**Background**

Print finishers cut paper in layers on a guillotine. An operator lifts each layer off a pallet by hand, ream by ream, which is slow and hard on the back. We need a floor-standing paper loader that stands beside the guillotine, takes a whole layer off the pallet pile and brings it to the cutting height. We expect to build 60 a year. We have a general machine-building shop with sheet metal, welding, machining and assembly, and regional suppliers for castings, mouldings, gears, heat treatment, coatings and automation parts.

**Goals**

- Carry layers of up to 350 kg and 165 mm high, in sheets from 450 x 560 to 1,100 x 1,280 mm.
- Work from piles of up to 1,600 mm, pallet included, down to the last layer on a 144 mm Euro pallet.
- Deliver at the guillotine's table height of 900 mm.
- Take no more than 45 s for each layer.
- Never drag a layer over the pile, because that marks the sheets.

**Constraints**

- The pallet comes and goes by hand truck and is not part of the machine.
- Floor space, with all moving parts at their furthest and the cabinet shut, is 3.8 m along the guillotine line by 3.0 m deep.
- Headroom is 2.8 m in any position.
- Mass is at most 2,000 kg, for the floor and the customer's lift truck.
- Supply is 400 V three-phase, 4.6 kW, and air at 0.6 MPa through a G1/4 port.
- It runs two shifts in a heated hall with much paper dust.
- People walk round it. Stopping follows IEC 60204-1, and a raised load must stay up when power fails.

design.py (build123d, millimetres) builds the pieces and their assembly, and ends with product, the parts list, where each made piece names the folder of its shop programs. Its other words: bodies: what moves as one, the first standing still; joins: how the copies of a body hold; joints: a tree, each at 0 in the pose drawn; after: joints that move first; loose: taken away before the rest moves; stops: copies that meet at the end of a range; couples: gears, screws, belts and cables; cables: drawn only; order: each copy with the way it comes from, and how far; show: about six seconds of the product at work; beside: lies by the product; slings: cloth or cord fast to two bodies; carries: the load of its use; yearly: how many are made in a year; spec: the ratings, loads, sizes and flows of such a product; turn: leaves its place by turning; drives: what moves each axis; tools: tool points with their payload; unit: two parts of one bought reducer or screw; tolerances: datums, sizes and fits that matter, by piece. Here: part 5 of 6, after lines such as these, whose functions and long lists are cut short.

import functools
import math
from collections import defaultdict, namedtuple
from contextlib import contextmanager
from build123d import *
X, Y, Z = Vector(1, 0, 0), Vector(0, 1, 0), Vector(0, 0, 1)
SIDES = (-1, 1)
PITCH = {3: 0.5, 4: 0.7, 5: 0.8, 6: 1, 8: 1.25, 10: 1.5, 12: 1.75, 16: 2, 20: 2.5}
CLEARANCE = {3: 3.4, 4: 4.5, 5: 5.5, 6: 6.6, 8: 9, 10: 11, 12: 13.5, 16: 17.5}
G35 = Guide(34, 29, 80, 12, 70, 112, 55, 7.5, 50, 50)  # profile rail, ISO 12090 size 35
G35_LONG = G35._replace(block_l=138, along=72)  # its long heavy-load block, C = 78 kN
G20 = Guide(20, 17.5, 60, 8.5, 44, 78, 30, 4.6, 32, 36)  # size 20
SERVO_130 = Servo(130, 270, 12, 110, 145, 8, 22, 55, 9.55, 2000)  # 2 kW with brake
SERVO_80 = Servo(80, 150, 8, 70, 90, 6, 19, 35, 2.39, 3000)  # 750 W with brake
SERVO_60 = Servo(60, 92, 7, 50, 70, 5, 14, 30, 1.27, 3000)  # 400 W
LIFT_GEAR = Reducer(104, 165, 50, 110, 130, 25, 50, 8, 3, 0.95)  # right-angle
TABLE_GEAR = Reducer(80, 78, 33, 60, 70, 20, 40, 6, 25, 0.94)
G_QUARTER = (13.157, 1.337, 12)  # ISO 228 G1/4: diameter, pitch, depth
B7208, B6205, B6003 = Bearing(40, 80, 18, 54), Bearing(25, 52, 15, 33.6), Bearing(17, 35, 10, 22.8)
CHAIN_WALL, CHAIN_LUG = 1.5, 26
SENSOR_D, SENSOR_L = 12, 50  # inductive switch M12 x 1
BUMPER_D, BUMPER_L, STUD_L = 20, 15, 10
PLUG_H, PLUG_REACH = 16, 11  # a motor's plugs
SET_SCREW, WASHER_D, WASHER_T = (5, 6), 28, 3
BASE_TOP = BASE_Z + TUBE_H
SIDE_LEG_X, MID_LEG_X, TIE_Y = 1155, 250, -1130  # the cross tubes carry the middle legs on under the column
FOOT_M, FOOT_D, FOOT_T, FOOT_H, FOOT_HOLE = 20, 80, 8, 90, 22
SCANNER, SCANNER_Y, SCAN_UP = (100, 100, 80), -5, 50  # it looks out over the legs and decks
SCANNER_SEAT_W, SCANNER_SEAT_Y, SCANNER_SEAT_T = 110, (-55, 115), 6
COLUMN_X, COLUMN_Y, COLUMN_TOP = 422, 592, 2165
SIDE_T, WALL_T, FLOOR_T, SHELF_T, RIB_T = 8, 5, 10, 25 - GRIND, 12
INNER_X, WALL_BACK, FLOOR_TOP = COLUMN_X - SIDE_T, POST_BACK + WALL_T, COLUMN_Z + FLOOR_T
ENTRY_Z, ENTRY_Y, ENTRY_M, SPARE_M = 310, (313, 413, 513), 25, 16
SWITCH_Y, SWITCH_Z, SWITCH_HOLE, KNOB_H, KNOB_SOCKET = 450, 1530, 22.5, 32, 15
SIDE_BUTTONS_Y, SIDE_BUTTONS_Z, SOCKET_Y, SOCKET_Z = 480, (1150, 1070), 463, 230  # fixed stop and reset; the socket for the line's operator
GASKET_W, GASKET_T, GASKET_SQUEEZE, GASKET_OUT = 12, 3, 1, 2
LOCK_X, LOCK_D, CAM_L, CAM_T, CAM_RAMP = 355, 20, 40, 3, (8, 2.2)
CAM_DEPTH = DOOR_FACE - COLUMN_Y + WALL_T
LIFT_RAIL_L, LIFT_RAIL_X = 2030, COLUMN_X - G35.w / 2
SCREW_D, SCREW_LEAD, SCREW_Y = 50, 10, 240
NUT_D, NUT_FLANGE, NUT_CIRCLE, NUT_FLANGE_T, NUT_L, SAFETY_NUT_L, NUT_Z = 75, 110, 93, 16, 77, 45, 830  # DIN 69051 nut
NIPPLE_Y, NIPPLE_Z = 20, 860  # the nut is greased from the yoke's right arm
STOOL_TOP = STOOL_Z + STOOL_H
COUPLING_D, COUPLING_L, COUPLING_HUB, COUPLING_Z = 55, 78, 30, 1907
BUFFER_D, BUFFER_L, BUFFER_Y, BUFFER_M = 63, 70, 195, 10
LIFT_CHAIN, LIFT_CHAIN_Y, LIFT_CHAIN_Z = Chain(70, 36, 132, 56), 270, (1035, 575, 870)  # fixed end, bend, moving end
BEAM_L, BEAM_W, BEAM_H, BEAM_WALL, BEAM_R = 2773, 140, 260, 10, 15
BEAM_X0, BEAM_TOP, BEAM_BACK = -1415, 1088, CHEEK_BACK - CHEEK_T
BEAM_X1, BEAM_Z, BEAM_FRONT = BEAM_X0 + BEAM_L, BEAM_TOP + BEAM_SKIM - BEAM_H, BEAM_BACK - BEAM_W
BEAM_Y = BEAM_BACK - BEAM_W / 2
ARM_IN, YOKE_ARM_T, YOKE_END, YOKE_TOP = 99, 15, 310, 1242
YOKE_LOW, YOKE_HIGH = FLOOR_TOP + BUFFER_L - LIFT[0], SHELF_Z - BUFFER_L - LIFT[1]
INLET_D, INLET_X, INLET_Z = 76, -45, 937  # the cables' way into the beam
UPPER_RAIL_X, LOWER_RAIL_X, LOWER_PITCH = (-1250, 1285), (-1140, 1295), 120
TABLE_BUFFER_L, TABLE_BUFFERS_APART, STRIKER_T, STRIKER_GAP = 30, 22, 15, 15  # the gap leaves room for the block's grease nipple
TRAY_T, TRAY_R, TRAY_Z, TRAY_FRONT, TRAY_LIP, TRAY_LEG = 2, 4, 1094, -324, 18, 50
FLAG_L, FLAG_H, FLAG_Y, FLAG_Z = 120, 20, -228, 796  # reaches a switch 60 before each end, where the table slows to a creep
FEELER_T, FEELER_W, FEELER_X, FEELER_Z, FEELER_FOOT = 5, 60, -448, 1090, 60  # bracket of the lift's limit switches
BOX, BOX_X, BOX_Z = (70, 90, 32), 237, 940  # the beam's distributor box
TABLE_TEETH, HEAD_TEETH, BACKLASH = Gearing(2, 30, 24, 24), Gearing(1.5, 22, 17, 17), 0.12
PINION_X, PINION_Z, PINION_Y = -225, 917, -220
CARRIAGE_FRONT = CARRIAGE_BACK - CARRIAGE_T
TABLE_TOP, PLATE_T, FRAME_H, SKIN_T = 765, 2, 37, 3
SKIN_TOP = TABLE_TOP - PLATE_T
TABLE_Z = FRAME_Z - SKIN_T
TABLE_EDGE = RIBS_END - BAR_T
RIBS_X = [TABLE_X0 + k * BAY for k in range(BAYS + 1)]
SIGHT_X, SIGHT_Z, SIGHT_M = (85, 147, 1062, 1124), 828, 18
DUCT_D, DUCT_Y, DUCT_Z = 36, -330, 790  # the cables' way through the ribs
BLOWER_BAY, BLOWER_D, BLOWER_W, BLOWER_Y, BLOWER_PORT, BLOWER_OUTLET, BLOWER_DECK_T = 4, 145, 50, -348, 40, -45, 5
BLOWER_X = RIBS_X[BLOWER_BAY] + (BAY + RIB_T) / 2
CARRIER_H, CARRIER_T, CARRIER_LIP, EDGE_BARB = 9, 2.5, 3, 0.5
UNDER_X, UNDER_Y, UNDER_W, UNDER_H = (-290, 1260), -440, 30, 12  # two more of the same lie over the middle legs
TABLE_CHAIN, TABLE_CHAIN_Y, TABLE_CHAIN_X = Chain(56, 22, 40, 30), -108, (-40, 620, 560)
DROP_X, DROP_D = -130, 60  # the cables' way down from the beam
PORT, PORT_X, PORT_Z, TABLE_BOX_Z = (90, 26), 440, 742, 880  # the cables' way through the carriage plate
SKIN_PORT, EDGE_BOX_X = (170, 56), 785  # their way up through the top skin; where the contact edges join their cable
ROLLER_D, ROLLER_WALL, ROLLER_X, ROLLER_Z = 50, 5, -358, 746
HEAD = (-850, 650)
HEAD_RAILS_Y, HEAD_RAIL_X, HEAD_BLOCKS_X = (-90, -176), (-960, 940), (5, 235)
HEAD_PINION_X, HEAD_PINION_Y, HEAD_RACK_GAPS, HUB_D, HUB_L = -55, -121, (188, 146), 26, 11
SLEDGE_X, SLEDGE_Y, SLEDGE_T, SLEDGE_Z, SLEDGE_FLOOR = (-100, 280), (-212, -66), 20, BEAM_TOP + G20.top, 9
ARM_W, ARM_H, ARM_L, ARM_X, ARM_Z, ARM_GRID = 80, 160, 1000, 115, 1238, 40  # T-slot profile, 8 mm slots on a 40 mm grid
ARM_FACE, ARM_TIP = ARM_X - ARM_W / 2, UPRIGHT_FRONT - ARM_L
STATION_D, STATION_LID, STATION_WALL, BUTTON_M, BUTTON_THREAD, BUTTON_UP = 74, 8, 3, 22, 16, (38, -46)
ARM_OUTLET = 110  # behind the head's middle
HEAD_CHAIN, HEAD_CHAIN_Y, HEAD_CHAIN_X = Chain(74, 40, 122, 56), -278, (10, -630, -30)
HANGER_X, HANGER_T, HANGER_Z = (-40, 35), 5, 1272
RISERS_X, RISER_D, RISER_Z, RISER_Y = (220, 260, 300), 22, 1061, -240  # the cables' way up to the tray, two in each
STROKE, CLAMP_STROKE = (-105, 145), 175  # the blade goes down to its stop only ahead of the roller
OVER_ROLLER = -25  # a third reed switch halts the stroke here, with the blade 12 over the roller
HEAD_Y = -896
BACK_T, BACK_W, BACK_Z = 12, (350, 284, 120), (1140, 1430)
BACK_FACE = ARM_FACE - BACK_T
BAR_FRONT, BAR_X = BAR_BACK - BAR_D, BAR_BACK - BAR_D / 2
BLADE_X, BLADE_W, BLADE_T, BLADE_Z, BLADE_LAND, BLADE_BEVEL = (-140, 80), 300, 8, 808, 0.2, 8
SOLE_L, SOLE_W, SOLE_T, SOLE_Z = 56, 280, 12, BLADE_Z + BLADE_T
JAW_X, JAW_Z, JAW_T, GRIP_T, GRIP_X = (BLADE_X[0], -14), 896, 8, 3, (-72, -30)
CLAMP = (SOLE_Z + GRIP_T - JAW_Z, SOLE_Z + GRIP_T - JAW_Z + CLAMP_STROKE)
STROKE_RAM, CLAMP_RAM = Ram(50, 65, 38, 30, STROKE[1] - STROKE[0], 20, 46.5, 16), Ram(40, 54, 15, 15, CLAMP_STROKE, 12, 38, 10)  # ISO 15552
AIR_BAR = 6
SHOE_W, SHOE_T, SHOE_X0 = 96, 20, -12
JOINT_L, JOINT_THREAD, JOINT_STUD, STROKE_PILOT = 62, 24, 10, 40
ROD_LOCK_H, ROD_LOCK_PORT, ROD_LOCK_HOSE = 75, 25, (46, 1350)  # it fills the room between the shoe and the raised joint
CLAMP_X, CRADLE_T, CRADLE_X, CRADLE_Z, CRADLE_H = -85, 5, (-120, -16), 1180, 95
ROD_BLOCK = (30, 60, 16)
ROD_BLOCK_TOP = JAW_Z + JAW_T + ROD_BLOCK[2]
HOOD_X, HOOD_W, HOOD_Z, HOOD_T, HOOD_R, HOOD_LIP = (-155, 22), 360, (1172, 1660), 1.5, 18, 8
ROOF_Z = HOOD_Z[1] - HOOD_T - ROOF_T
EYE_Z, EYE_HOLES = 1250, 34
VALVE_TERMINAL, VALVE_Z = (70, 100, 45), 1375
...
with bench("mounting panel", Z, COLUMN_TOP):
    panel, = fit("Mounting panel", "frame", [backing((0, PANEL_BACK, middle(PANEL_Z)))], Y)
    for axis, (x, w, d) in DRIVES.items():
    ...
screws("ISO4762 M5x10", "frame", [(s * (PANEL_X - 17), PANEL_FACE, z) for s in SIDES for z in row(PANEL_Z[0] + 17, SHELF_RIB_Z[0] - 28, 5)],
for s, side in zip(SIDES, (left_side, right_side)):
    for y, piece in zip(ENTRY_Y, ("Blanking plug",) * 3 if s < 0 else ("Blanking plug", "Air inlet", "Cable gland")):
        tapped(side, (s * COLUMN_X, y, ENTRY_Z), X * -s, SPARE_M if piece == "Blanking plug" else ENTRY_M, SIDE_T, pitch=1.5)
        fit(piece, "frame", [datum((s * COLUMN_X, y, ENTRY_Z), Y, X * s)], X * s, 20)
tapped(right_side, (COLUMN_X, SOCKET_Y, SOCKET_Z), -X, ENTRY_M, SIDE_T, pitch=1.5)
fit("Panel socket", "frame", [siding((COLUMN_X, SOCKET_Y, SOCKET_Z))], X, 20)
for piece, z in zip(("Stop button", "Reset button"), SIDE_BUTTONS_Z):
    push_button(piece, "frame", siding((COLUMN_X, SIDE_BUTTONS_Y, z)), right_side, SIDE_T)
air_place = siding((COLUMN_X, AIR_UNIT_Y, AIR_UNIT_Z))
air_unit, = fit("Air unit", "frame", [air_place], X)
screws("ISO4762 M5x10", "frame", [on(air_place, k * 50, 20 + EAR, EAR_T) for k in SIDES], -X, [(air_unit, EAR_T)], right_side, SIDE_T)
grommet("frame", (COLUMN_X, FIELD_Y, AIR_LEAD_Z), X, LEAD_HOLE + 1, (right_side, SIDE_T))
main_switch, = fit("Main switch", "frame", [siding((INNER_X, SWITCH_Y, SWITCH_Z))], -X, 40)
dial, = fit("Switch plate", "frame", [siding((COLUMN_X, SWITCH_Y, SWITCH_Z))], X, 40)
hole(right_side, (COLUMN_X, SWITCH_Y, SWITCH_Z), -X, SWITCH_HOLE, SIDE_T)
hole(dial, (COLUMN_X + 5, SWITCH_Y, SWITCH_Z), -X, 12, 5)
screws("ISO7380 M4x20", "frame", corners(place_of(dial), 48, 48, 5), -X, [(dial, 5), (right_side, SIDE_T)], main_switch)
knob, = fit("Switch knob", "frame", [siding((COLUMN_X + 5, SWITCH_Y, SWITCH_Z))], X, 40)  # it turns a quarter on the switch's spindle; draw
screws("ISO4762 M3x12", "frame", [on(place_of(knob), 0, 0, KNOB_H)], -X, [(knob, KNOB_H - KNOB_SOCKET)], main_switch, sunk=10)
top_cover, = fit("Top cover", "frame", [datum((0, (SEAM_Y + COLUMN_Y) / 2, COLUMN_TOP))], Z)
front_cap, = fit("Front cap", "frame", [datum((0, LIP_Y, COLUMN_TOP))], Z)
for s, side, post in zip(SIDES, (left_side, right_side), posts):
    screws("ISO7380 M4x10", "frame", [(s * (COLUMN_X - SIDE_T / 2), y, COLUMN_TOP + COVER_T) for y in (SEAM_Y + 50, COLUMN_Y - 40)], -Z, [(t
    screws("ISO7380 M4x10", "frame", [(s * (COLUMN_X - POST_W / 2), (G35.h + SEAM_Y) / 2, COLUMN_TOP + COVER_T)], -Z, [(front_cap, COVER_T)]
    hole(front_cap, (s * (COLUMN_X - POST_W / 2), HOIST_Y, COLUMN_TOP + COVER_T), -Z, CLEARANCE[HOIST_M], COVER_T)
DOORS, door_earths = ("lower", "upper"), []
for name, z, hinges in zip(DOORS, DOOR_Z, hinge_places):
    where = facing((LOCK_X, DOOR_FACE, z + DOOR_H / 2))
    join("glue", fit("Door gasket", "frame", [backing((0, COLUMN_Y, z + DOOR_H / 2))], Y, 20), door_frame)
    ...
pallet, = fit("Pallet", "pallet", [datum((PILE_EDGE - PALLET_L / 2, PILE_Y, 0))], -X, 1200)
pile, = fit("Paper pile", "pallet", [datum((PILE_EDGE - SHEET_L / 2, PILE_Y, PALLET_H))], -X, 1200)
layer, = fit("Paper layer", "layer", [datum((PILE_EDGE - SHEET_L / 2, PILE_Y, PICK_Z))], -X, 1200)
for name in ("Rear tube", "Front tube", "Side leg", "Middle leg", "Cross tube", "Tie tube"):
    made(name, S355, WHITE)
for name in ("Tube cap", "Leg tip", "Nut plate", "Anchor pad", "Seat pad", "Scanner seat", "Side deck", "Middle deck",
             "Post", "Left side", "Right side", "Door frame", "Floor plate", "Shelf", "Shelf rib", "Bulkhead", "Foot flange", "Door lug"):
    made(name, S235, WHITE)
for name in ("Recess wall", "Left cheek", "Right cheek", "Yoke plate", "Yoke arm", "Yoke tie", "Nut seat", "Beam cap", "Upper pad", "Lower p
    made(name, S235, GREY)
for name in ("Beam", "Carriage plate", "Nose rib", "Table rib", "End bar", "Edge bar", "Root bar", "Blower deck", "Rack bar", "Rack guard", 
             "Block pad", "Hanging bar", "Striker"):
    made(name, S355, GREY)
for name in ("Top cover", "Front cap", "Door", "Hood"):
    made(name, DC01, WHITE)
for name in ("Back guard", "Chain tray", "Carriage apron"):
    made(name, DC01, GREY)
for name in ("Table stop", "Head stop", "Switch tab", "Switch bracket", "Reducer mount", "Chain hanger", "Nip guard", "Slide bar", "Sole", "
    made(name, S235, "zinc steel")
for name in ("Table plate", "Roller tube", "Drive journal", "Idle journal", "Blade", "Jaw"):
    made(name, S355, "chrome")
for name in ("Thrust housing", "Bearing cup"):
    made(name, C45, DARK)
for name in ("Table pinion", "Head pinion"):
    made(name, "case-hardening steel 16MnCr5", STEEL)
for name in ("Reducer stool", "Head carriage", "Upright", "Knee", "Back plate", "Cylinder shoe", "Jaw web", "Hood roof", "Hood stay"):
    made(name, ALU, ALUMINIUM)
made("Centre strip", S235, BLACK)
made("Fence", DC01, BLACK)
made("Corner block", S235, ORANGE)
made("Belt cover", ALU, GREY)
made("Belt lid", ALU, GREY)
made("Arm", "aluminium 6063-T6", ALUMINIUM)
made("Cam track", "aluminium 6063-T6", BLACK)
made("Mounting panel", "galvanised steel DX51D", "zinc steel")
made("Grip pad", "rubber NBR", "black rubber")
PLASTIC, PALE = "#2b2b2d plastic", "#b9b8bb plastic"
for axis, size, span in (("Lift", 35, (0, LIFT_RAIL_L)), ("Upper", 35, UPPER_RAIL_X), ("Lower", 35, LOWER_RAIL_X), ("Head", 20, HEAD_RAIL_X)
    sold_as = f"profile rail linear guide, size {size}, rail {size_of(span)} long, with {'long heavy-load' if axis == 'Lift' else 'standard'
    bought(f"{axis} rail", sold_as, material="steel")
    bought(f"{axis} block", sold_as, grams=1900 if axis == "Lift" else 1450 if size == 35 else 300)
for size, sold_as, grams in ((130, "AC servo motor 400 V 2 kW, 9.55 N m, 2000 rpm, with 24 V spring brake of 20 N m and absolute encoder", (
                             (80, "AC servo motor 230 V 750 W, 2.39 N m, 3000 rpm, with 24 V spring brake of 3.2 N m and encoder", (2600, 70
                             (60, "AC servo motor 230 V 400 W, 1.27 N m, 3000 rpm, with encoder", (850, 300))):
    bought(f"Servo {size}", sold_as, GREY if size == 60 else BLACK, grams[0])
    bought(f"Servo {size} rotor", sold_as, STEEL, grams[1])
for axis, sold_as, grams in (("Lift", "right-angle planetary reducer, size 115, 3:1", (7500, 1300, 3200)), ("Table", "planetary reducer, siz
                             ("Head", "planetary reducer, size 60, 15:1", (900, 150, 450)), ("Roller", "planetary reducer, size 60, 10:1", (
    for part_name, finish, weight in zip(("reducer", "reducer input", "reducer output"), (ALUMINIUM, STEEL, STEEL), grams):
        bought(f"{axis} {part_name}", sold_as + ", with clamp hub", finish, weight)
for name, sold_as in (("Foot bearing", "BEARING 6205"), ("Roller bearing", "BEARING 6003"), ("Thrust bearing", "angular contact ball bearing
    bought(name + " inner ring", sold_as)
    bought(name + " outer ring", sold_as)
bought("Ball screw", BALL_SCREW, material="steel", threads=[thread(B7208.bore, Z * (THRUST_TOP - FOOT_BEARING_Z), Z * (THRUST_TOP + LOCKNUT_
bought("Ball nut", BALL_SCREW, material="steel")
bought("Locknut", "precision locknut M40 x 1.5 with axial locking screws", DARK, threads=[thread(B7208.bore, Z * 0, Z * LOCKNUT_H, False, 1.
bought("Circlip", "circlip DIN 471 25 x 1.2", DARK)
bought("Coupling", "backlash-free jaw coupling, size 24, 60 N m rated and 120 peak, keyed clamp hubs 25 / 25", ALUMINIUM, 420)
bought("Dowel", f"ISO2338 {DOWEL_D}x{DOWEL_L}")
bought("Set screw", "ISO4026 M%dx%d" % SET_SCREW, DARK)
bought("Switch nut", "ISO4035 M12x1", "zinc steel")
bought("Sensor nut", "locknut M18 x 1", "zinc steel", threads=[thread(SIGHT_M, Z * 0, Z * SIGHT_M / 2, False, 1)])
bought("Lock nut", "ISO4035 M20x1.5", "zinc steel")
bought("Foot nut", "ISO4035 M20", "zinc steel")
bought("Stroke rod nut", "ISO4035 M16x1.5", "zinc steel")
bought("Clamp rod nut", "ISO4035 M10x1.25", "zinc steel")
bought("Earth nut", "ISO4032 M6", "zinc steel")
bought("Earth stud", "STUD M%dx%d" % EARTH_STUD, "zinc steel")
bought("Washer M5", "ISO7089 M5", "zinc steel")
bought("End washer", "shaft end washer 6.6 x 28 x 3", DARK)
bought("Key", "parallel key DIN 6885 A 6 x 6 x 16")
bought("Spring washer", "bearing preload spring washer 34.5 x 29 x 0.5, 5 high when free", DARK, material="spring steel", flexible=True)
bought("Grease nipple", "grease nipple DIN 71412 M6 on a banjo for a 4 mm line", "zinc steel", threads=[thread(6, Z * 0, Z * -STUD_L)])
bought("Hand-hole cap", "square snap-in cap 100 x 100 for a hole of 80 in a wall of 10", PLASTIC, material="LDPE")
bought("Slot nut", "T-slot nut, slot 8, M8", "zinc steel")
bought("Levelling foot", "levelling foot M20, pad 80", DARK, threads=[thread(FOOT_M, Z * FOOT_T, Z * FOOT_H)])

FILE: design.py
bought("Lift buffer", "hard polyurethane buffer 63 x 70, 40 kN, steel-faced, with M10 stud", "black rubber", 380, threads=[thread(BUFFER_M, Z * 0, Z * -STUD_L)])
bought("Table buffer", "hard polyurethane buffer 20 x 30, 5 kN, 37 J, with M6 stud", "black rubber", 18, threads=[thread(6, Z * 0, Z * -STUD_L)])
bought("Bumper", "hard polyurethane buffer 20 x 15, 5 kN, with M6 stud", "black rubber", 12, threads=[thread(6, Z * 0, Z * -STUD_L)])
bought("Table rack", "gear rack, module 2, 24 x 24, induction-hardened and ground", material="steel")
bought("Head rack", "gear rack, module 1.5, 17 x 17, induction-hardened and ground", material="steel")
bought("Motor pulley", "timing pulley 5MGT, 24 teeth, bore 14", ALUMINIUM, 60)
bought("Roller pulley", "timing pulley 5MGT, 24 teeth, bore 20", ALUMINIUM, 50)
bought("Belt", "timing belt 500-5MGT-15", "black rubber", 30, material="rubber")
# A cable chain is a row of rigid hinged links, with a tie comb at each end for strain relief; each is drawn as one flexible piece
bought("Lift cable chain", "closed polyamide cable chain 70 x 36, R 132", PLASTIC, 1300, material="PA6", flexible=True)
bought("Table cable chain", "closed polyamide cable chain 56 x 22, R 40", PLASTIC, 500, material="PA6", flexible=True)
bought("Head cable chain", "closed polyamide cable chain 74 x 40, R 122", PLASTIC, 2000, material="PA6", flexible=True)
bought("Limit switch", "inductive proximity switch M12, 24 V PNP, 4 mm", "nickel", 25, threads=[thread(SENSOR_D, Z * 0, Z * (8 - SENSOR_L), pitch=1)])
bought("Paper sensor", "photoelectric sensor M18, 24 V PNP", PLASTIC, 30, threads=[thread(SIGHT_M, Z * 0, Z * (8 - SENSOR_L), pitch=1)])
bought("Pile sensor", "laser distance sensor, 24 V, 50 to 500 mm", PLASTIC, 60)
bought("Limit cam", "clamping trip cam for T-slot track", DARK)
bought("Air valve", "ball air valve for air tables, knurled body 14 x 16", DARK, 12)
bought("Blower", "brushless blower 230 V 400 W, 11 kPa, with thermal cut-out", ALUMINIUM, 2600)
bought("Edge carrier", "aluminium carrier rail 45 x 9 for a contact safety edge", "#2a2729 paint", material="aluminium 6063-T6")
bought("Safety edge", "contact safety edge 45 x 29, clip-in rubber profile, 24 V four-wire", "black rubber", 1500, material="rubber EPDM")
bought("Crush edge", "contact safety edge 30 x 12, self-adhesive rubber profile, 24 V four-wire", "black rubber", 450, material="rubber EPDM")
bought("Edge box", "passive junction box for contact safety edges", PALE, 150)
bought("Area scanner", "safety laser scanner 24 V 4 W, 275 degrees, field of 3 m, with switchable fields and two safe outputs", "#e2b714 plastic", 700)
bought("Distributor box", "sensor distributor box, 24 V, 8 inputs", PALE, 220)
bought("Valve terminal", "valve terminal 24 V: 5/3 solenoid valves with throttles, closed-centre for the stroke and exhaust-centre for the clamp, a 3/2 valve for the rod lock, clamp pressure regulator and 8 inputs", PALE, 650)
bought("Rod lock", "spring-set rod lock for a pneumatic cylinder ISO 15552 of 50, rod 20, holds 2 kN, released by air", ALUMINIUM, 1300)
for name, sold_as, grams, ram in (("Stroke", "pneumatic cylinder ISO 15552, 50 x 250, rod extended by 80, cushioned, with three reed switches", (1950, 1050), STROKE_RAM),
                                  ("Clamp", "pneumatic compact cylinder ISO 21287, 40 x 175, rod extended by 154, with reed switches", (950, 600), CLAMP_RAM)):
    bought(name + " cylinder", sold_as, ALUMINIUM, grams[0])
    bought(name + " piston", sold_as, "chrome", grams[1])
STROKE_THREAD = rod_thread(STROKE_RAM, -STROKE[0], BACK_Z[0] + SHOE_T - SOLE_Z - SOLE_T - JOINT_L, JOINT_THREAD)
CLAMP_THREAD = rod_thread(CLAMP_RAM, -CLAMP[0], CRADLE_Z + CRADLE_T - ROD_BLOCK_TOP, ROD_BLOCK[2] - 3)
PIECES["Stroke piston"]["threads"] = [thread(STROKE_RAM.thread, *[Z * z for z in STROKE_THREAD], pitch=1.5)]
PIECES["Clamp piston"]["threads"] = [thread(CLAMP_RAM.thread, *[Z * z for z in CLAMP_THREAD], pitch=1.25)]
bought("Floating joint", "floating rod joint, socket M16 x 1.5, stud M10", "zinc steel",
       threads=[thread(JOINT_STUD, Z * 0, Z * (1 - SOLE_T)), thread(STROKE_RAM.thread, Z * JOINT_L, Z * (JOINT_L - JOINT_THREAD - 3), False, 1.5)])
bought("Button box", "push-button enclosure 80 x 160, base", PALE, 260)
bought("Button lid", "push-button enclosure 80 x 160, lid for two 22 mm buttons", PALE, 110)
bought("Stop button", "emergency stop button 22 mm, two NC contacts, 24 V", "#a8141e plastic", 60, threads=[thread(BUTTON_M, Z * 0, Z * -BUTTON_THREAD, pitch=1)])
bought("Start button", "push button 22 mm, one NO contact, 24 V", "#3f9440 plastic", 45, threads=[thread(BUTTON_M, Z * 0, Z * -BUTTON_THREAD, pitch=1)])
bought("Reset button", "push button 22 mm, one NO contact, 24 V", "#2f6fc4 plastic", 45, threads=[thread(BUTTON_M, Z * 0, Z * -BUTTON_THREAD, pitch=1)])
bought("Button nut", "ring nut M22 x 1", PLASTIC, 2, threads=[thread(BUTTON_M, Z * 0, Z * 5, False, 1)])
bought("Drive 2 kW", "servo drive 400 V 2 kW, 8.4 A, 21 A peak, with safe torque off", PLASTIC, 2700)
bought("Drive 750 W", "servo drive 230 V 750 W, 5.5 A, 17 A peak, with safe torque off", PLASTIC, 1300)
bought("Drive 400 W", "servo drive 230 V 400 W, 2.8 A, 10 A peak, with safe torque off", PLASTIC, 900)
bought("Braking resistor", "enclosed braking resistor 50 ohm 1000 W, IP65, with thermal cut-out", ALUMINIUM, 1500)
bought("DIN rail", "top-hat rail EN 60715 35 x 7.5", "zinc steel", material="steel")
bought("Filter fan", "filter fan 24 V 7 W, 100 m3/h, IP54", PALE, 450)
bought("Outlet filter", "outlet grille with filter mat 150 x 150, IP54", PALE, 120)
for name, sold_as, grams in (("Breaker", "circuit breaker, 3 poles, 400 V 16 A", 330), ("Contactor", "contactor, 3 poles, 400 V 18 A, coil 24 V", 480),
                             ("Power supply", "switching power supply 230 V to 24 V 6.5 A", 700),
                             ("Safety relay", "configurable safety relay 24 V: two-channel inputs for stop buttons, contact edges and scanner, monitored reset, instant and delayed outputs", 400),
                             ("PLC", "compact PLC 24 V with four-axis servo bus", 650), ("Relay block", "four miniature relays, coil 24 V, 230 V 6 A", 240),
                             ("Supply breaker", "circuit breaker, 1 pole, 230 V 4 A", 110), ("Blower breaker", "circuit breaker, 1 pole, 230 V 4 A, slow", 110),
                             ("Terminal block", "terminal strip 400 V 24 A with earth terminals", 550)):
    bought(name, sold_as, PALE, grams)
bought("Air unit", "air service unit G1/4, 0.6 MPa: lockable shut-off valve, filter, regulator, gauge, 24 V safety exhaust valve and pressure switch", ALUMINIUM, 1300,
       threads=[thread(G_QUARTER[0], (AIR_UNIT_L / 2, 0, AIR_PORT_UP), (AIR_UNIT_L / 2 - G_QUARTER[2], 0, AIR_PORT_UP), False, G_QUARTER[1])])
for name, sold_as, finish in (("Cable gland", "cable gland M25 x 1.5", PLASTIC), ("Air inlet", "gland M25 x 1.5 with a reducing insert, 6 to 10 mm, for the air hose", "brass"), ("Panel socket", "M23 socket, 17 poles, 24 V, with M25 x 1.5 thread", "nickel")):
    bought(name, sold_as, finish, 25, threads=[thread(ENTRY_M, Z * 0, Z * (-SIDE_T - 2), pitch=1.5)])
bought("Blanking plug", "blanking plug M16 x 1.5", "#6d6e70 plastic", 4, threads=[thread(SPARE_M, Z * 0, Z * (-SIDE_T - 2), pitch=1.5)])
for name, size in (("Oval grommet", PORT), ("Skin grommet", SKIN_PORT)):
    bought(name, "rubber sleeve grommet for a slot of %d x %d" % size, "black rubber", material="rubber")
bought("Loom seal", "split cable entry for a slot of %d x %d" % PORT, "black rubber", material="rubber")  # its inserts close round each lead, and are not drawn
bought("Door gasket", "self-adhesive EPDM foam strip %d x %d, laid as a frame" % (GASKET_W, GASKET_T), "black rubber", material="foam")
bought("Loom clamp", "rubber-lined steel clamping sleeve for a flat loom, %d x %d" % LOOM_SIZE, "zinc steel", 130)
bought("Cable tie", "cable tie on a self-adhesive base 20 x 20", PALE, 2, material="PA6")
bought("Earth lug", "ring cable lug M6, 4 mm2", "tin", 3, material="copper")
bought("Toothed washer", "toothed lock washer DIN 6797 A 6.4", "zinc steel")
for name, finish, grams in (("Main switch", PLASTIC, 220), ("Switch plate", "#e2b714 plastic", 25), ("Switch knob", "#b5201c plastic", 25)):
    bought(name, "main switch, 3 poles, 400 V 25 A, with front plate and lockable knob", finish, grams)
bought("Hinge pin", "weld-on lift-off hinge 80, pin half", WHITE, material="steel")
bought("Hinge socket", "weld-on lift-off hinge 80, socket half", WHITE, material="steel")
bought("Lock body", "quarter-turn cabinet lock", DARK, 35, threads=[thread(LOCK_D, Z * 0, Z * (CAM_DEPTH - 1), pitch=1.5)])
bought("Lock spindle", "quarter-turn cabinet lock", DARK, 25)
bought("Lock cam", "ramped cam for quarter-turn lock, 40 long", "zinc steel", material="steel")
bought("Pallet", "nine-footed plastic pallet", "#4c6a92 plastic", 9000, prop=True)
for name, height in (("Paper pile", PICK_Z - PALLET_H), ("Paper layer", LAYER)):
    bought(name, f"paper sheets {SHEET_L} x {SHEET_W}, {height} high", "#cfcccb paint", round(SHEET_L * SHEET_W * height * PAPER_DENSITY / 1000), prop=True)
for name, entry in PIECES.items():
    tapped_holes = [thread(h.tap, h.at, Vector(h.at) + Vector(h.way) * h.tap_depth, False, h.pitch) for h in HOLES[name] if h.tap and ("bought" in entry or h.pitch != PITCH.get(h.tap))]
    if tapped_holes:
        entry["threads"] = entry.get("threads", []) + tapped_holes


# ================================================================ cables and hoses
# Supply rails
#   400 V three-phase with neutral, 16 A: cable gland, main switch, breaker, contactor, then the lift drive (8.4 A, 21 A peak).
#   230 V from one phase each of a 5 x 1.5 mm2 loop behind the contactor: table drive (5.5 A), head and roller drives (2.8 A each).
#   230 V, 4 A, behind the contactor: blower breaker, relay block, blower (2 A).
#   Earth: gland, panel, terminal strip; from there a wire each to column, doors, beam, table and head. Each motor cable has its own earth core.
#   24 V, 6.5 A, from the power supply behind its 4 A breaker: PLC, safety relay, relays, brakes (0.9 and 0.5 A), valves (0.4 A), sensors and scanner (0.5 A), fan (0.3 A).
#   Air at 0.6 MPa: air unit on the column's side, gland, one 8 mm hose through two chains, valve terminal, 6 mm hoses to both ends of both cylinders, a 4 mm hose to the rod lock.
# Drivers and inputs
#   Each motor has a power cable (lift 4 x 2.5 mm2 and table 4 x 1, each with its brake's pair, the others 4 x 0.75) and an encoder cable to its own drive.
#   The lift drive burns off the lowering energy in the braking resistor. The PLC leads the drives over one bus.
#   Six limit switches reach the beam's distributor box, two paper sensors the table's, pile sensor and reed switches the valve terminal. The start button is a PLC input.
#   The line's operator panel, with its screen, jog keys, enabling switch and a third stop button, plugs into the socket, which is wired to PLC and safety relay.
# Stop circuit
#   Both stop buttons, the reset button, the scanner, the panel's socket and the air unit each have a cable of their own to the safety relay.
#   So have the four contact edges, in series through the edge box; none of these passes the PLC.
#   The scanner watches the floor under the table and round the pallet, 161 up, out to 1.2 m beyond all that moves. The last 40 of the descent, where the carriage
#   enters its plane, and all jogging run at 20 mm/s, and only while the enabling switch is held.
#   A trip is a category 1 stop (IEC 60204-1): the drives ramp down at once, the lift within 3 mm and the table within 20, and after 0.15 s the delayed outputs
#   take away torque, contactor and both brakes' 24 V, which the drives only pass on.
#   The instant outputs open the exhaust valve and cut the valves' 24 V: the clamp is vented and can be pushed open, the rod lock sets, and the stroke stays where it is.
CABLES = []
POWER, ENCODER, SIGNAL, HOSE, EARTH = "#d96a1e rubber", "#8b8d90 rubber", "black rubber", "#2f6fc4 rubber", "green-yellow rubber"
LANE = 10.5


def via(body, *points, bend=None):
    """Corners of a cable's way on one body; bend is their radius where a chain sets it."""
    return [(body, Vector(p), bend) for p in points]


def cable(d, finish, *stretches):
    """Lays a cable along corners, each rounded to four diameters or to what its straights leave."""
    way, through = sum(stretches, []), []
    last = len(way) - 1
    for k, (body, at, bend) in enumerate(way):
        before, after = at - way[max(k - 1, 0)][1], way[min(k + 1, last)][1] - at
        if k in (0, last) or before.get_angle(after) < 1:
            marks = [(at, (before + after).normalized())]
        else:
            room = min(before.length * (0.98 if k == 1 else 0.49), after.length * (0.98 if k == last - 1 else 0.49))
            back = min((bend or 4 * d) * math.tan(math.radians(before.get_angle(after)) / 2), room)
            marks = [(at - before.normalized() * back, before.normalized()), (at + after.normalized() * back, after.normalized())]
        through += [[body, [round(v, 2) for v in p], [round(v, 4) for v in heading]] for p, heading in marks]
    CABLES.append({"d": d, "finish": finish, "through": through})


def beside(spine, offset):
    """The corners of a cable that keeps its place in a bundle."""
    lane = []
    for k, (body, at, bend) in enumerate(spine):
        if 0 < k < len(spine) - 1:
            before, after = (at - spine[k - 1][1]).normalized(), (spine[k + 1][1] - at).normalized()
            offset -= before * (offset.dot(before + after) / before.dot(before + after))
            lane.append((body, at + offset, bend))
            offset -= after * offset.dot(after)
        else:
            lane.append((body, at + offset, bend))
    return lane


def terminal(piece, across, end, out=25):
    """A point on the top (1) or bottom (-1) of a rail-mounted device."""
    module = MODULES[piece]
    return Vector(module.x + across, PANEL_FACE + out, DIN_Z[module.row] + end * module.h / 2)


def socket(axis, across, out, end):
    return Vector(DRIVES[axis][0] + across, PANEL_FACE + out, DRIVES_Z + end * DRIVE_H / 2)


def jumper(d, finish, a, b, z):
    """From one terminal to another by way of a level run."""
    cable(d, finish, via("frame", a, (a.X, a.Y, z), (b.X, b.Y, z), b))


def plug(motor, servo, which, way):
    """The face of a motor's plug that looks toward way."""
    reach = PLUG_REACH if abs(Plane(motor).z_dir.dot(way)) > 0.5 else PLUG_H / 2
    return on(motor, *plug_at(servo, which)) + way * reach


def tail(sensor, out=0):
    return on(place_of(sensor), 0, 0, -SENSOR_L - out)


# ---------------------------------------------------------------- in the cabinet, whose wiring ducts and plugs are not drawn
RISE_X, SWITCH_FOOT = INNER_X - 45, SWITCH_Z - 30
cable(MAINS_D, SIGNAL, via("frame", (COLUMN_X + 28, ENTRY_Y[2], ENTRY_Z), (RISE_X, ENTRY_Y[2], ENTRY_Z), (RISE_X, ENTRY_Y[2], 1300), (RISE_X, SWITCH_Y + 15, 1400), (RISE_X, SWITCH_Y + 15, SWITCH_FOOT)))
jumper(10, SIGNAL, Vector(RISE_X, SWITCH_Y - 15, SWITCH_FOOT), terminal("Breaker", 0, 1), 920)
jumper(9, SIGNAL, terminal("Breaker", -10, -1), terminal("Contactor", 0, -1), 715)
jumper(6, SIGNAL, terminal("Breaker", 10, -1), terminal("Supply breaker", 0, -1), 690)
jumper(6, SIGNAL, terminal("Supply breaker", 0, 1), terminal("Power supply", 5, 1), 900)
jumper(9, SIGNAL, terminal("Contactor", 10, 1), socket("lift", 30, 25, 1), 1440)
jumper(6, SIGNAL, terminal("Contactor", -12, 1, 15), terminal("Blower breaker", 0, 1, 15), 965)
jumper(6, SIGNAL, terminal("Blower breaker", 0, -1, 15), terminal("Relay block", -15, -1, 15), 710)
for a, b in (("lift", "table"), ("table", "head"), ("head", "roller")):
    jumper(9, SIGNAL, socket(a, -12, 25, 1), socket(b, 12, 25, 1), 1420)
    jumper(5, ENCODER, socket(a, -12, 120, -1), socket(b, 12, 120, -1), 1185)
    jumper(6, SIGNAL, socket(a, -12, 100, 1), socket(b, 12, 100, 1), 1415)
cable(7, POWER, via("frame", socket("lift", 10, 15, 1), (DRIVES["lift"][0] + 10, PANEL_FACE + 15, RESISTOR_Z - RESISTOR[0] / 2)))
jumper(5, ENCODER, terminal("PLC", 60, 1), socket("lift", 20, 120, -1), 1000)
jumper(6, SIGNAL, terminal("Safety relay", 24, 1), socket("lift", 0, 25, -1), 1040)
jumper(4, SIGNAL, terminal("Safety relay", 6, -1, 15), terminal("Contactor", -15, -1, 15), 705)
jumper(4, SIGNAL, terminal("Power supply", -15, 1, 15), terminal("Safety relay", 8, 1, 15), 885)
jumper(4, SIGNAL, terminal("Safety relay", -6, -1), terminal("PLC", 65, -1), 725)
jumper(5, SIGNAL, terminal("PLC", -65, -1), terminal("Relay block", 20, -1), 725)
jumper(5, SIGNAL, terminal("Power supply", -15, -1), terminal("Terminal block", 60, 1), 620)
cable(8, SIGNAL, via("frame", terminal("PLC", 0, -1), terminal("Terminal block", -60, 1)))
cable(4, EARTH, via("frame", (INNER_X - 2, ENTRY_Y[2] - 8.5, ENTRY_Z), (EARTH_X, ENTRY_Y[2] - 8.5, ENTRY_Z), (EARTH_X, PANEL_FACE + 3, ENTRY_Z), panel_earth))
cable(4, EARTH, via("frame", column_earth, column_earth - Y * 35, (-EARTH_X, PANEL_FACE + 25, EARTH_Z), terminal("Terminal block", -50, -1)))
for k, (name, end) in enumerate(zip(DOORS, door_earths)):  # each hangs in a loop beside the hinges
    start, y = terminal("Terminal block", -150 + 10 * k, -1), PANEL_FACE + 160 - 10 * k
    cable(4, EARTH, via("frame", start, start - Z * (50 + 10 * k), (end.X, y, start.Z - 50 - 10 * k), (end.X, y, end.Z + 90), (end.X - 20, y + 40, end.Z + 90), (end.X - 20, y + 40, end.Z - 70)),
          via(f"{name} door", end - Z * 70, end))
out = on(air_place, -AIR_UNIT_L / 2, 0, AIR_PORT_UP)
AIR_IN = (via("frame", out, out - Y * 35, (out.X, out.Y - 35, AIR_UNIT_Z - 100), (COLUMN_X + 80, ENTRY_Y[1], ENTRY_Z + 80), (COLUMN_X + 80, ENTRY_Y[1], ENTRY_Z))
          + via("frame", (FAN_X + 60, ENTRY_Y[1], ENTRY_Z)))
jumper(4, SIGNAL, Vector(FAN_X - 50, FAN_Y - 55, FLOOR_TOP + FAN_H), terminal("Terminal block", 130, -1, FAN_Y - 55 - PANEL_FACE), 425)


def to_relay(d, across, end, *points):
    """A lead of the stop circuit, from its device to the safety relay's top (1) or bottom (-1)."""
    at = terminal("Safety relay", across, end, FIELD_Y - PANEL_FACE)
    cable(d, SIGNAL, via("frame", *points, (at.X, at.Y, points[-1][2]), at))


x, z = SCANNER_LEAD_X, BASE_TOP + SCANNER_SEAT_T + 6
to_relay(6, x - MODULES["Safety relay"].x, -1, (x, SCANNER_Y + SCANNER[1] / 2, z), (x, WALL_BACK, z), (x, SCREW_Y, BASE_TOP - 25))
to_relay(5, 22, -1, (COLUMN_X + 40, FIELD_Y, AIR_UNIT_Z + 20), (COLUMN_X + 40, FIELD_Y, AIR_LEAD_Z))
to_relay(6, 0, -1, (INNER_X - 2, SOCKET_Y - 4, SOCKET_Z), (RISE_X - 40, SOCKET_Y - 4, SOCKET_Z))
end = terminal("PLC", -20, -1, 54)

cable(6, ENCODER, via("frame", (INNER_X - 2, SOCKET_Y + 4, SOCKET_Z), (0, SOCKET_Y + 4, SOCKET_Z), (end.X, end.Y, SOCKET_Z), end))
for k, z in enumerate(SIDE_BUTTONS_Z):
    to_relay(5, 14 + 10 * k, 1, (COLUMN_X - 45, SIDE_BUTTONS_Y, z), (RISE_X - 60 + 20 * k, SIDE_BUTTONS_Y, z), (RISE_X - 60 + 20 * k, SIDE_BUTTONS_Y, 950 - 20 * k))
for which, d, finish in ((-1, 11, POWER), (1, 6, ENCODER)):
    start, end = socket("lift", 12 * which, 140, 1), plug(lift_motor, SERVO_130, which, Y)
    cable(d, finish, via("frame", start, (start.X, start.Y, end.Z), (end.X, start.Y, end.Z), end))

# ---------------------------------------------------------------- twelve in two layers, and four thin ones between them, through the lift's chain and the yoke into the beam
LOOM_Y, THROAT_Y, LIFT_BEND = PANEL_FACE + 80, 100, LIFT_CHAIN_Z[1] - LIFT_CHAIN.radius
LOOM = (via("frame", (LEGS_X[0], LOOM_Y, LOOM_Z), (LEGS_X[0], LIFT_CHAIN_Y, LOOM_Z), (LEGS_X[0], LIFT_CHAIN_Y, LIFT_CHAIN_Z[0]))
        + via("frame", (LEGS_X[0], LIFT_CHAIN_Y, LIFT_BEND), bend=LIFT_CHAIN.radius + LANE) + via("beam", (LEGS_X[1], LIFT_CHAIN_Y, LIFT_BEND), bend=LIFT_CHAIN.radius + LANE)
        + via("beam", (LEGS_X[1], LIFT_CHAIN_Y, LIFT_CHAIN_Z[2] - CHAIN_LUG), (LEGS_X[1], LIFT_CHAIN_Y, INLET_Z), (LEGS_X[1], WALL_BACK + 58, INLET_Z), (SLOT_X, WALL_BACK + 30, INLET_Z),
              (SLOT_X, THROAT_Y, INLET_Z), (INLET_X, 30, INLET_Z), (INLET_X, BEAM_BACK - BEAM_WALL, INLET_Z)))


def to_beam(start, row_number, layer, leaves=None):
    """From a terminal up or down to its lane, and along the loom; gives the way and its last point."""
    y, z = LOOM_Y + layer * LANE / 2, LOOM_Z + (2.5 - row_number) * LANE
    lead = [start] if start.Z > z else [start, start + Z * 55, (start.X, y, start.Z + 140)]
    lane = beside(via("frame", (start.X, LOOM_Y, LOOM_Z)) + LOOM, Vector(0, y - LOOM_Y, z - LOOM_Z))[:leaves]
    return via("frame", *lead) + lane, lane[-1][1]


def motor_lanes(axis, row_number, leaves=None):
    for which, d, finish in ((-1, 7, POWER), (1, 6, ENCODER)):
        yield which, d, finish, *to_beam(socket(axis, 0, LOOM_Y - PANEL_FACE + which * LANE / 2, -1), row_number, which, leaves)


for which, d, finish, way, at in motor_lanes("table", 2, -2):
    end, y = plug(table_motor, SERVO_80, which, Y), 72 - 7 * which
    cable(d, finish, way, via("beam", (at.X, y, at.Z), (end.X, y, end.Z), end))
way, at = to_beam(terminal("PLC", -50, 1), 5, 1)
cable(8, SIGNAL, way[:-1], via("beam", (at.X, BEAM_Y - 30, at.Z), (BOX_X, BEAM_Y - 30, BOX_Z), (BOX_X, BEAM_BACK, BOX_Z)))
way, at = to_beam(terminal("Terminal block", 30, 1), 2.5, 0, -1)
cable(4, EARTH, way, via("beam", (beam_earth.X - 30, 0, at.Z), beam_earth - X * 30, beam_earth))
x, y, z = ARM_IN + YOKE_ARM_T + 3, SCREW_Y + 15, YOKE_HIGH + 3
cable(4, HOSE, via("beam", (NUT_D / 2 - 3, y, z - 8), (ARM_IN - 30, y, z - 8), (ARM_IN - 10, y, z), (x + 10, y, z), (x + 10, y, NIPPLE_Z), (x, WALL_BACK + 20, NIPPLE_Z), (x, NIPPLE_Y + 6, NIPPLE_Z)))


def to_box(k, *points):
    """A limit switch's lead, inside the beam to the distributor box."""
    y, z = BEAM_Y + 15, BOX_Z + (9, 15, -9, -15, 21, -21)[k]
    cable(4, SIGNAL, via("beam", *points, (points[-1][0] + math.copysign(60, BOX_X - points[-1][0]), y, z), (BOX_X, y, z), (BOX_X, BEAM_BACK, z)))


for k, (switch, s) in enumerate(zip(lift_switches, SIDES)):
    x, z = FEELER_LEAD[0] + 3 * s, FEELER_LEAD[1]
    y = tail(switch).Y
    to_box(k, tail(switch), (x, y, FEELER_Z), (x, y - 60, z), (x, BEAM_Y + 10 * s, z), (INLET_X + 60, BEAM_Y + 10 * s, z))
for k, switch in enumerate(table_switches):
    x = tail(switch).X
    to_box(2 + k, tail(switch), (x, TAB_LEAD_Y, FLAG_Z), (x + TAB_LEAD_X, TAB_LEAD_Y, FLAG_Z), (x + TAB_LEAD_X, TAB_LEAD_Y, BEAM_Z + 32), *[(INLET_X + 60, TAB_LEAD_Y, BEAM_Z + 32)] * (x < 0))
for k, switch in enumerate(head_switches):
    x, y, z = tail(switch, 20)
    to_box(4 + k, tail(switch), (x, y, z), (x, y, HEAD_LEAD_Z), (x, BEAM_Y, HEAD_LEAD_Z), *[(INLET_X + 60, BEAM_Y, HEAD_LEAD_Z)] * (x < 0))


# ---------------------------------------------------------------- six through the table's chain
def to_table(k, way, at):
    y, x = TABLE_CHAIN_Y + (1.5 - k) * LANE, PORT_X + (k - 1.5) * 16
    high, bend = BEAM_Z - TABLE_CHAIN.h / 2, TABLE_CHAIN_X[1] + TABLE_CHAIN.radius
    low = high - 2 * TABLE_CHAIN.radius
    return (way[:-1] + via("beam", (at.X, y, at.Z), (DROP_X, y, at.Z), (DROP_X, y, high), (TABLE_CHAIN_X[0], y, high)) + via("beam", (bend, y, high), bend=TABLE_CHAIN.radius)
            + via("table", (bend, y, low), bend=TABLE_CHAIN.radius) + via("table", (TABLE_CHAIN_X[2], y, low), (x, y, low))), x, low


for k, (which, d, finish, way, at) in enumerate(motor_lanes("roller", 0)):
    way, x, low = to_table(k, way, at)
    end, y = plug(roller_motor, SERVO_60, which, -Y), DUCT_Y + 4 * which
    cable(d, finish, way, via("table", (x, y, low), (x - 60, y, DUCT_Z - 6), (end.X, y, DUCT_Z - 6), (end.X, y, end.Z), end))
way, x, low = to_table(2, *to_beam(terminal("PLC", -30, 1), 4, -1))
BOX_Y, BOX_FOOT = CARRIAGE_FRONT - 24, TABLE_BOX_Z - BOX[0] / 2
cable(7, SIGNAL, way, via("table", (x, BOX_Y, low), (x, BOX_Y, BOX_FOOT)))
way, x, low = to_table(3, *to_beam(terminal("Relay block", 0, 1), 5, -1))
BLOWER_Z = SKIN_TOP + BLOWER_D / 2 + 20
cable(7, POWER, way, via("table", (x, DUCT_Y + 8, low), (x + 60, DUCT_Y + 8, DUCT_Z - 8), (RIBS_X[BLOWER_BAY] + 45, DUCT_Y + 8, DUCT_Z - 8), (RIBS_X[BLOWER_BAY] + 45, BOX_Y + 6, BLOWER_Z), (BLOWER_X - 45, BOX_Y + 6, BLOWER_Z)))
way, x, low = to_table(3.75, *to_beam(terminal("Terminal block", 40, 1), 1.5, 0))
cable(4, EARTH, way, via("table", (x, table_earth.Y + 12, low), table_earth - Z * 10, table_earth))
way, x, low = to_table(-0.75, *to_beam(terminal("Safety relay", -22, 1), 4.5, 0))
cable(5, SIGNAL, way, via("table", (x, DUCT_Y - 14, low), (PORT_X + 60, DUCT_Y - 8, DUCT_Z), (EDGE_BOX_X - 60, DUCT_Y - 8, DUCT_Z), (EDGE_BOX_X - 20, BOX_Y, DUCT_Z), (EDGE_BOX_X - 20, BOX_Y, BOX_FOOT)))


def to_table_box(d, box_x, across, y, z, *points):
    """A lead along the duct behind the fence, and up into one of the table's two boxes."""
    cable(d, SIGNAL, via("table", *points, (box_x + across + math.copysign(40, across), y, z), (box_x + across, BOX_Y, z), (box_x + across, BOX_Y, BOX_FOOT)))


to_table_box(4, PORT_X, -30, DUCT_Y, DUCT_Z + 9, tail(sights[0]), tail(sights[0], 20), (SIGHT_X[1] + 30, DUCT_Y, DUCT_Z + 9))
to_table_box(4, PORT_X, 22, DUCT_Y + 8, DUCT_Z + 6, tail(sights[1]), tail(sights[1], 40), (SIGHT_X[3], BOX_Y + 7, DUCT_Z + 6), (BLOWER_X - 80, BOX_Y + 7, DUCT_Z + 6), (EDGE_LEADS_X[0], DUCT_Y + 8, DUCT_Z + 6))
x = EDGE_LEADS_X[0]
to_table_box(4, EDGE_BOX_X, 5, DUCT_Y, DUCT_Z + 1, (x, TABLE_EDGE - CARRIER_H + 1.5, EDGE_LEAD_Z), (x, DUCT_Y, EDGE_LEAD_Z), (x, DUCT_Y, DUCT_Z + 1))
x, z = EDGE_LEADS_X[1], TABLE_Z - UNDER_H + 3
to_table_box(3, EDGE_BOX_X, 20, DUCT_Y, DUCT_Z + 9, (x, UNDER_Y + UNDER_W / 2, z), (x, DUCT_Y, z), (x, DUCT_Y, DUCT_Z + 9))
for s in SIDES:
    cable(3, SIGNAL, via("table", (s * MID_LEG_X, TABLE_EDGE + size_of(UNDER_X), z), (s * MID_LEG_X, UNDER_Y - UNDER_W / 2, z)))


# ---------------------------------------------------------------- six through the head's chain
def to_head(k, way, at):
    x, y, inside = RISERS_X[k // 2] + 4.25 * SIDES[k % 2], HEAD_CHAIN_Y + (2.5 - k) * LANE, BEAM_Y + 20 - 11 * k
    low, bend = TRAY_Z + TRAY_T + HEAD_CHAIN.h / 2, HEAD_CHAIN_X[1] - HEAD_CHAIN.radius
    high = low + 2 * HEAD_CHAIN.radius
    return (way[:-1] + via("beam", (at.X, inside, at.Z), (x, inside, at.Z + 30), (x, inside, RISER_Z), (x, RISER_Y, RISER_Z), (x, RISER_Y, low), (x - 90, y, low), (HEAD_CHAIN_X[0], y, low))
            + via("beam", (bend, y, low), bend=HEAD_CHAIN.radius) + via("head", (bend, y, high), bend=HEAD_CHAIN.radius) + via("head", (HEAD_CHAIN_X[2], y, high))), y, high


def to_arm(k, way, at, across, up):
    """Round the upright and into the arm's hollow."""
    way, y, high = to_head(k, way, at)
    x, turn = ARM_X + across, SLEDGE_Y[0] + 45 - up
    return way + via("head", (x, y, high), (x, turn, high), (x, turn, ARM_Z + up)), x, ARM_Z + up


for k, (which, d, finish, way, at) in zip((1, 0), motor_lanes("head", 1)):
    way, y, high = to_head(k, way, at)
    end, x = plug(head_motor, SERVO_60, -which, Z), HANGER_X[1] + 30 + 10 * k
    cable(d, finish, way, via("head", (x, y, high), (x, end.Y, high + 10 + 12 * k), (end.X, end.Y, high + 10 + 12 * k), end))
for k, d, finish, s, lane in ((2, AIR_LINE_D, HOSE, -1, (Vector(FAN_X - 52, ENTRY_Y[1], ENTRY_Z), 3, 1)), (3, 7, SIGNAL, 1, (terminal("PLC", 10, 1), 4, 1))):
    way, at = to_beam(*lane)
    way, x, z = to_arm(k, AIR_IN * (s < 0) + way, at, 5 * s, -5 * s)
    y = HEAD_Y + ARM_OUTLET - 4.5 * s
    cable(d, finish, way, via("head", (ARM_X, y, z), (ARM_X, y, VALVE_Z - 14 * s), (ARM_X, HEAD_Y + VALVE_TERMINAL[1] / 2, VALVE_Z - 14 * s)))
way, y, high = to_head(5, *to_beam(terminal("Terminal block", 20, 1), 3.5, 0))
cable(4, EARTH, way, via("head", (head_earth.X, y, high), head_earth - Y * 20, head_earth))
way, x, z = to_arm(4, *to_beam(terminal("Safety relay", -6, 1), 3, -1), 14, 0)
BUTTONS_Y = ARM_TIP - STATION_D - STATION_LID + 45
cable(6, SIGNAL, way, via("head", (x, ARM_TIP + 60, z), (ARM_X, ARM_TIP + 20, z), (ARM_X, BUTTONS_Y - 12, z), (ARM_X, BUTTONS_Y - 12, ARM_Z + BUTTON_UP[0] - 10)))
cable(3, SIGNAL, via("head", (ARM_X, BUTTONS_Y - 25, ARM_Z + BUTTON_UP[0] - 10), (ARM_X, BUTTONS_Y - 25, ARM_Z + BUTTON_UP[1] + 10)))

# ---------------------------------------------------------------- under the hood; the loops to the slide stay below the roof at full stroke
for end, s in enumerate(SIDES):
    x, y, z = on(stroke_face, *port_at(STROKE_RAM, end, -1))
    cable(6, HOSE, via("head", (ARM_FACE, y, VALVE_Z + 8 * s), (x, y, VALVE_Z + 8 * s), (x, y, z - 6 * s)))
    x, y, z = on(clamp_face, *port_at(CLAMP_RAM, end, 1))
    out = HEAD_Y - HOSE_Y - 5
    cable(6, HOSE, via("head", (ARM_FACE, out, VALVE_Z + 7 * s), (38 + 7 * s, out, VALVE_Z + 7 * s), (38 + 7 * s, out - 30, 1560 + 7 * s)),
          via("slide", (x, y - 40 + 7 * s, 1470 + 7 * s), (x, y - 40 + 7 * s, z), (x, y - 7, z)))
x, y, z = on(place_of(rod_lock), 0, STROKE_RAM.square / 2 + 14, ROD_LOCK_PORT)
out, high = HEAD_Y - ROD_LOCK_HOSE[0], ROD_LOCK_HOSE[1]
cable(4, HOSE, via("head", (ARM_FACE, out, high), (x, out, high), (x, out - 18, high - 40), (x, out - 18, z), (x, y, z)))
cable(3, SIGNAL, via("head", (ARM_FACE, HEAD_Y, VALVE_Z), (BAR_X + STROKE_RAM.square / 2, HEAD_Y, VALVE_Z)))
y = HEAD_Y - HOSE_Y + 8
cable(3, SIGNAL, via("head", (ARM_FACE, y, VALVE_Z), (BACK_FACE - 4, y, VALVE_Z), (BACK_FACE - 4, y, 1590)), via("slide", (CLAMP_X + 15, HEAD_Y - 15, 1490), on(clamp_face, 15, 15, -ram_length(CLAMP_RAM))))
x, y, z = HOOD_X[0] + 10, HEAD_Y + HOSE_Y + 11, ROOF_Z - 15
cable(4, SIGNAL, via("head", (x, HEAD_Y, EYE_Z + 25), (x, HEAD_Y, EYE_Z + 70), (x, y, EYE_Z + 140), (x, y, z), (BACK_FACE - 12, y, z), (BACK_FACE - 12, y, VALVE_Z), (ARM_FACE, y, VALVE_Z)))

# ================================================================ axes
def slide(name, parent, body, at, axis, travel):
    return {"name": name, "type": "slide", "on": parent, "moves": body, "at": list(at), "axis": list(axis), "range": list(travel)}


def hinge(name, parent, where, **more):
    return {"name": name, "type": "hinge", "on": parent, "moves": name, "at": list(Plane(where).origin), "axis": list(Plane(where).z_dir), **more}


def geared(axis, gear):
    return {"follows": f"{axis.lower()} rotor", "drive": f"{axis.lower()} output", "ratio": gear.ratio, "between": [f"{axis} reducer input-1", f"{axis} reducer output-1"], "unit": True}


def servo_drive(joint, size, copy, servo, gear, per_turn, efficiency, **more):
    """per_turn: millimetres, or 360 degrees, for one turn of the reducer's output."""
    torque = servo.torque * gear.ratio * gear.efficiency * efficiency
    rated = torque if per_turn == 360 else torque * 2000 * math.pi / per_turn
    return {"joint": joint, "by": [f"Servo {size}-{copy}", f"Servo {size} rotor-{copy}"], "rated": round(rated), "peak": round(3 * rated), "speed": round(servo.rpm / gear.ratio / 60 * per_turn), **more}


def air_drive(joint, copies, ram):
    """Rated on the rod's side of the piston."""
    push = AIR_BAR / 10 * math.pi / 4
    return {"joint": joint, "by": copies, "rated": round(push * (ram.bore ** 2 - ram.rod ** 2)), "peak": round(push * ram.bore ** 2), "speed": 200}


def copies(piece, shape):
    return [where * shape for where in COPIES[piece]]


TABLE_TURN, HEAD_TURN = (math.pi * g.module * g.teeth for g in (TABLE_TEETH, HEAD_TEETH))

# One cycle: the pallet is set in its place. The stroke lowers the blade to its stop ahead of the roller, the blade enters the pile, and the jaw grips a layer.
# Stroke and lift raise it, and the table runs in under it with the roller turning. Only then, on the air cushion, does the head draw it; the table brings it to the guillotine.
ENTER, RAISE, RUN_IN, DELIVERY_Z, TILT_ARM = 115, 30, 1050, 910, 8000

AT_PILE, AT_EDGE = PICK_Z + 0.2 - BLADE_Z - STROKE[0], PILE_EDGE - SET_BACK - BLADE_X[0]
WEDGED, ON_TABLE = BLADE_T + 1.5, TABLE_TOP + AT_PILE + RAISE + 1 - PICK_Z
RAISED = WEDGED + OVER_ROLLER - STROKE[0] + RAISE
CARRY = Vector(RUN_IN, 0, DELIVERY_Z + 1 - PICK_Z - ON_TABLE)
DRAW = round(ON_TABLE * CARRY.X / CARRY.Z, 1)


def carried(rise):
    return round(rise * CARRY.length / CARRY.Z, 1)


def tilted(rise):
    return round(math.degrees(rise / TILT_ARM), 4)


CYCLE = [
    {"move": {"pallet": -SET_BACK, "lift": AT_PILE, "head": AT_EDGE + 25, "clamp": CLAMP[1]}, "seconds": 1.0},
    {"move": {"stroke": STROKE[0]}, "seconds": 0.3},
    {"move": {"head": AT_EDGE - ENTER / 2, "layer.turn": tilted(WEDGED)}, "seconds": 0.3},
    {"move": {"head": AT_EDGE - ENTER, "clamp": BLADE_Z + WEDGED + LAYER + GRIP_T - JAW_Z}, "seconds": 0.3},
    {"move": {"stroke": OVER_ROLLER, "lift": AT_PILE + RAISE, "layer.turn": tilted(RAISED)}, "seconds": 0.5},
    {"move": {"table": -RUN_IN, "roller": round(-360 * RUN_IN / math.pi / ROLLER_D)}, "seconds": 1.2},
    {"move": {"head": AT_EDGE - ENTER + DRAW, "layer.slide": carried(ON_TABLE), "layer.turn": tilted(RAISED - ON_TABLE)}, "seconds": 0.4},
    {"move": {"clamp": CLAMP[1], "head": AT_EDGE + DRAW + 25}, "seconds": 0.3},
    {"move": {"stroke": STROKE[1], "layer.turn": 0}, "seconds": 0.4},
    {"move": {"table": 0, "lift": DELIVERY_Z - TABLE_TOP, "layer.slide": carried(ON_TABLE + CARRY.Z), "head": HEAD[1] - 50}, "seconds": 1.4},
]

if __name__ == "__main__":
    assembly = Compound(children=[
        *copies("Rear tube", make_rear_tube()),  # Rear tube
        *copies("Side leg", make_side_leg()),  # Side leg
        *copies("Cross tube", make_cross_tube()),  # Cross tube
        *copies("Front tube", make_front_tube()),  # Front tube
        *copies("Middle leg", make_middle_leg()),  # Middle leg
        *copies("Tie tube", make_tie_tube()),  # Tie tube
        *copies("Tube cap", make_tube_cap()),  # Tube cap
        *copies("Anchor pad", make_anchor_pad()),  # Anchor pad
        *copies("Scanner seat", make_scanner_seat()),  # Scanner seat
        *copies("Leg tip", make_leg_tip()),  # Leg tip
        *copies("Nut plate", make_nut_plate()),  # Nut plate
        *copies("Seat pad", make_seat_pad()),  # Seat pad
        *copies("Levelling foot", make_levelling_foot()),  # Levelling foot
        *copies("Foot nut", make_nut(FOOT_M, 30)),  # Foot nut
        *copies("Area scanner", make_scanner()),  # Area scanner
        *copies("Cap screw M5x12", make_screw("Cap screw M5x12")),  # Cap screw M5x12
        *copies("Recess wall", make_recess_wall()),  # Recess wall
        *copies("Post", make_post()),  # Post
        *copies("Floor plate", make_floor_plate()),  # Floor plate
        *copies("Shelf", make_shelf()),  # Shelf
        *copies("Left side", make_left_side()),  # Left side
        *copies("Right side", make_right_side()),  # Right side
        *copies("Shelf rib", make_shelf_rib()),  # Shelf rib
        *copies("Bulkhead", make_bulkhead()),  # Bulkhead
        *copies("Door frame", make_door_frame()),  # Door frame
        *copies("Foot flange", make_foot_flange()),  # Foot flange
        *copies("Hinge pin", make_hinge_pin()),  # Hinge pin
        *copies("Cap screw M16x30", make_screw("Cap screw M16x30")),  # Cap screw M16x30
        *copies("Dowel", make_dowel()),  # Dowel
        *copies("Side deck", make_side_deck()),  # Side deck
        *copies("Button screw M5x8", make_screw("Button screw M5x8")),  # Button screw M5x8
        *copies("Middle deck", make_middle_deck()),  # Middle deck
        *copies("Lift rail", make_rail("Lift rail", G35, LIFT_RAIL_L)),  # Lift rail
        *copies("Cap screw M8x30", make_screw("Cap screw M8x30")),  # Cap screw M8x30
        *copies("Lift block", make_block("Lift block", G35_LONG)),  # Lift block
        *copies("Cam track", make_cam_track()),  # Cam track
        *copies("Button screw M4x10", make_screw("Button screw M4x10")),  # Button screw M4x10
        *copies("Limit cam", make_limit_cam()),  # Limit cam
        *copies("Set screw", make_set_screw(*SET_SCREW)),  # Set screw
        *copies("Bearing cup", make_bearing_cup()),  # Bearing cup
        *copies("Cap screw M8x20", make_screw("Cap screw M8x20")),  # Cap screw M8x20
        *copies("Lift buffer", make_buffer(BUFFER_D, BUFFER_L, BUFFER_M)),  # Lift buffer
        *copies("Ball screw", make_ball_screw()),  # Ball screw
        *copies("Ball nut", make_ball_nut()),  # Ball nut
        *copies("Foot bearing inner ring", make_inner_ring(B6205)),  # Foot bearing inner ring
        *copies("Foot bearing outer ring", make_outer_ring(B6205)),  # Foot bearing outer ring
        *copies("Circlip", make_circlip()),  # Circlip
        *copies("Thrust housing", make_thrust_housing()),  # Thrust housing
        *copies("Thrust bearing inner ring", make_inner_ring(B7208)),  # Thrust bearing inner ring
        *copies("Thrust bearing outer ring", make_outer_ring(B7208)),  # Thrust bearing outer ring
        *copies("Locknut", make_locknut()),  # Locknut
        *copies("Coupling", make_coupling()),  # Coupling
        *copies("Reducer stool", make_reducer_stool()),  # Reducer stool
        *copies("Cap screw M10x100", make_screw("Cap screw M10x100")),  # Cap screw M10x100
        *copies("Lift reducer", make_elbow_housing("Lift reducer", LIFT_GEAR, SERVO_130)),  # Lift reducer
        *copies("Lift reducer input", make_reducer_input(LIFT_GEAR, SERVO_130)),  # Lift reducer input
        *copies("Lift reducer output", make_reducer_output("Lift reducer output", LIFT_GEAR, SERVO_130, STOOL_TOP - COUPLING_Z - COUPLING_L)),  # Lift reducer output
        *copies("Servo 130", make_servo_case("Servo 130", SERVO_130)),  # Servo 130
        *copies("Servo 130 rotor", make_servo_rotor(SERVO_130)),  # Servo 130 rotor
        *copies("Cap screw M8x25", make_screw("Cap screw M8x25")),  # Cap screw M8x25
        *copies("Beam", make_beam()),  # Beam
        *copies("Upper pad", make_upper_pad()),  # Upper pad
        *copies("Lower pad", make_lower_pad()),  # Lower pad
        *copies("Beam cap", make_beam_cap()),  # Beam cap
        *copies("Flush screw M4x16", make_screw("Flush screw M4x16")),  # Flush screw M4x16
        *copies("Hand-hole cap", make_hand_cap()),  # Hand-hole cap
        *copies("Upper rail", make_rail("Upper rail", G35, size_of(UPPER_RAIL_X))),  # Upper rail
        *copies("Lower rail", make_rail("Lower rail", G35, size_of(LOWER_RAIL_X))),  # Lower rail
        *copies("Upper block", make_block("Upper block", G35)),  # Upper block
        *copies("Lower block", make_block("Lower block", G35)),  # Lower block
        *copies("Table stop", make_table_stop()),  # Table stop
        *copies("Table buffer", make_buffer(BUMPER_D, TABLE_BUFFER_L, 6)),  # Table buffer
        *copies("Cap screw M8x50", make_screw("Cap screw M8x50")),  # Cap screw M8x50
        *copies("Head rail", make_rail("Head rail", G20, size_of(HEAD_RAIL_X))),  # Head rail
        *copies("Cap screw M5x16", make_screw("Cap screw M5x16")),  # Cap screw M5x16
        *copies("Head rack", make_rack("Head rack", HEAD_TEETH, HEAD_RACK_GAPS)),  # Head rack
        *copies("Cap screw M5x20", make_screw("Cap screw M5x20")),  # Cap screw M5x20
        *copies("Table reducer", make_reducer_housing("Table reducer", TABLE_GEAR, SERVO_80)),  # Table reducer
        *copies("Table reducer input", make_reducer_input(TABLE_GEAR, SERVO_80)),  # Table reducer input
        *copies("Table reducer output", make_reducer_output("Table reducer output", TABLE_GEAR, SERVO_80, BEAM_FRONT - PINION_Y)),  # Table reducer output
        *copies("Servo 80", make_servo_case("Servo 80", SERVO_80)),  # Servo 80
        *copies("Servo 80 rotor", make_servo_rotor(SERVO_80)),  # Servo 80 rotor
        *copies("Cap screw M6x20", make_screw("Cap screw M6x20")),  # Cap screw M6x20
        *copies("Reducer mount", make_reducer_mount()),  # Reducer mount
        *copies("Button screw M6x25", make_screw("Button screw M6x25")),  # Button screw M6x25
        *copies("Button screw M8x20", make_screw("Button screw M8x20")),  # Button screw M8x20
        *copies("Table pinion", make_table_pinion()),  # Table pinion
        *copies("End washer", make_ring(CLEARANCE[6], WASHER_D, WASHER_T)),  # End washer
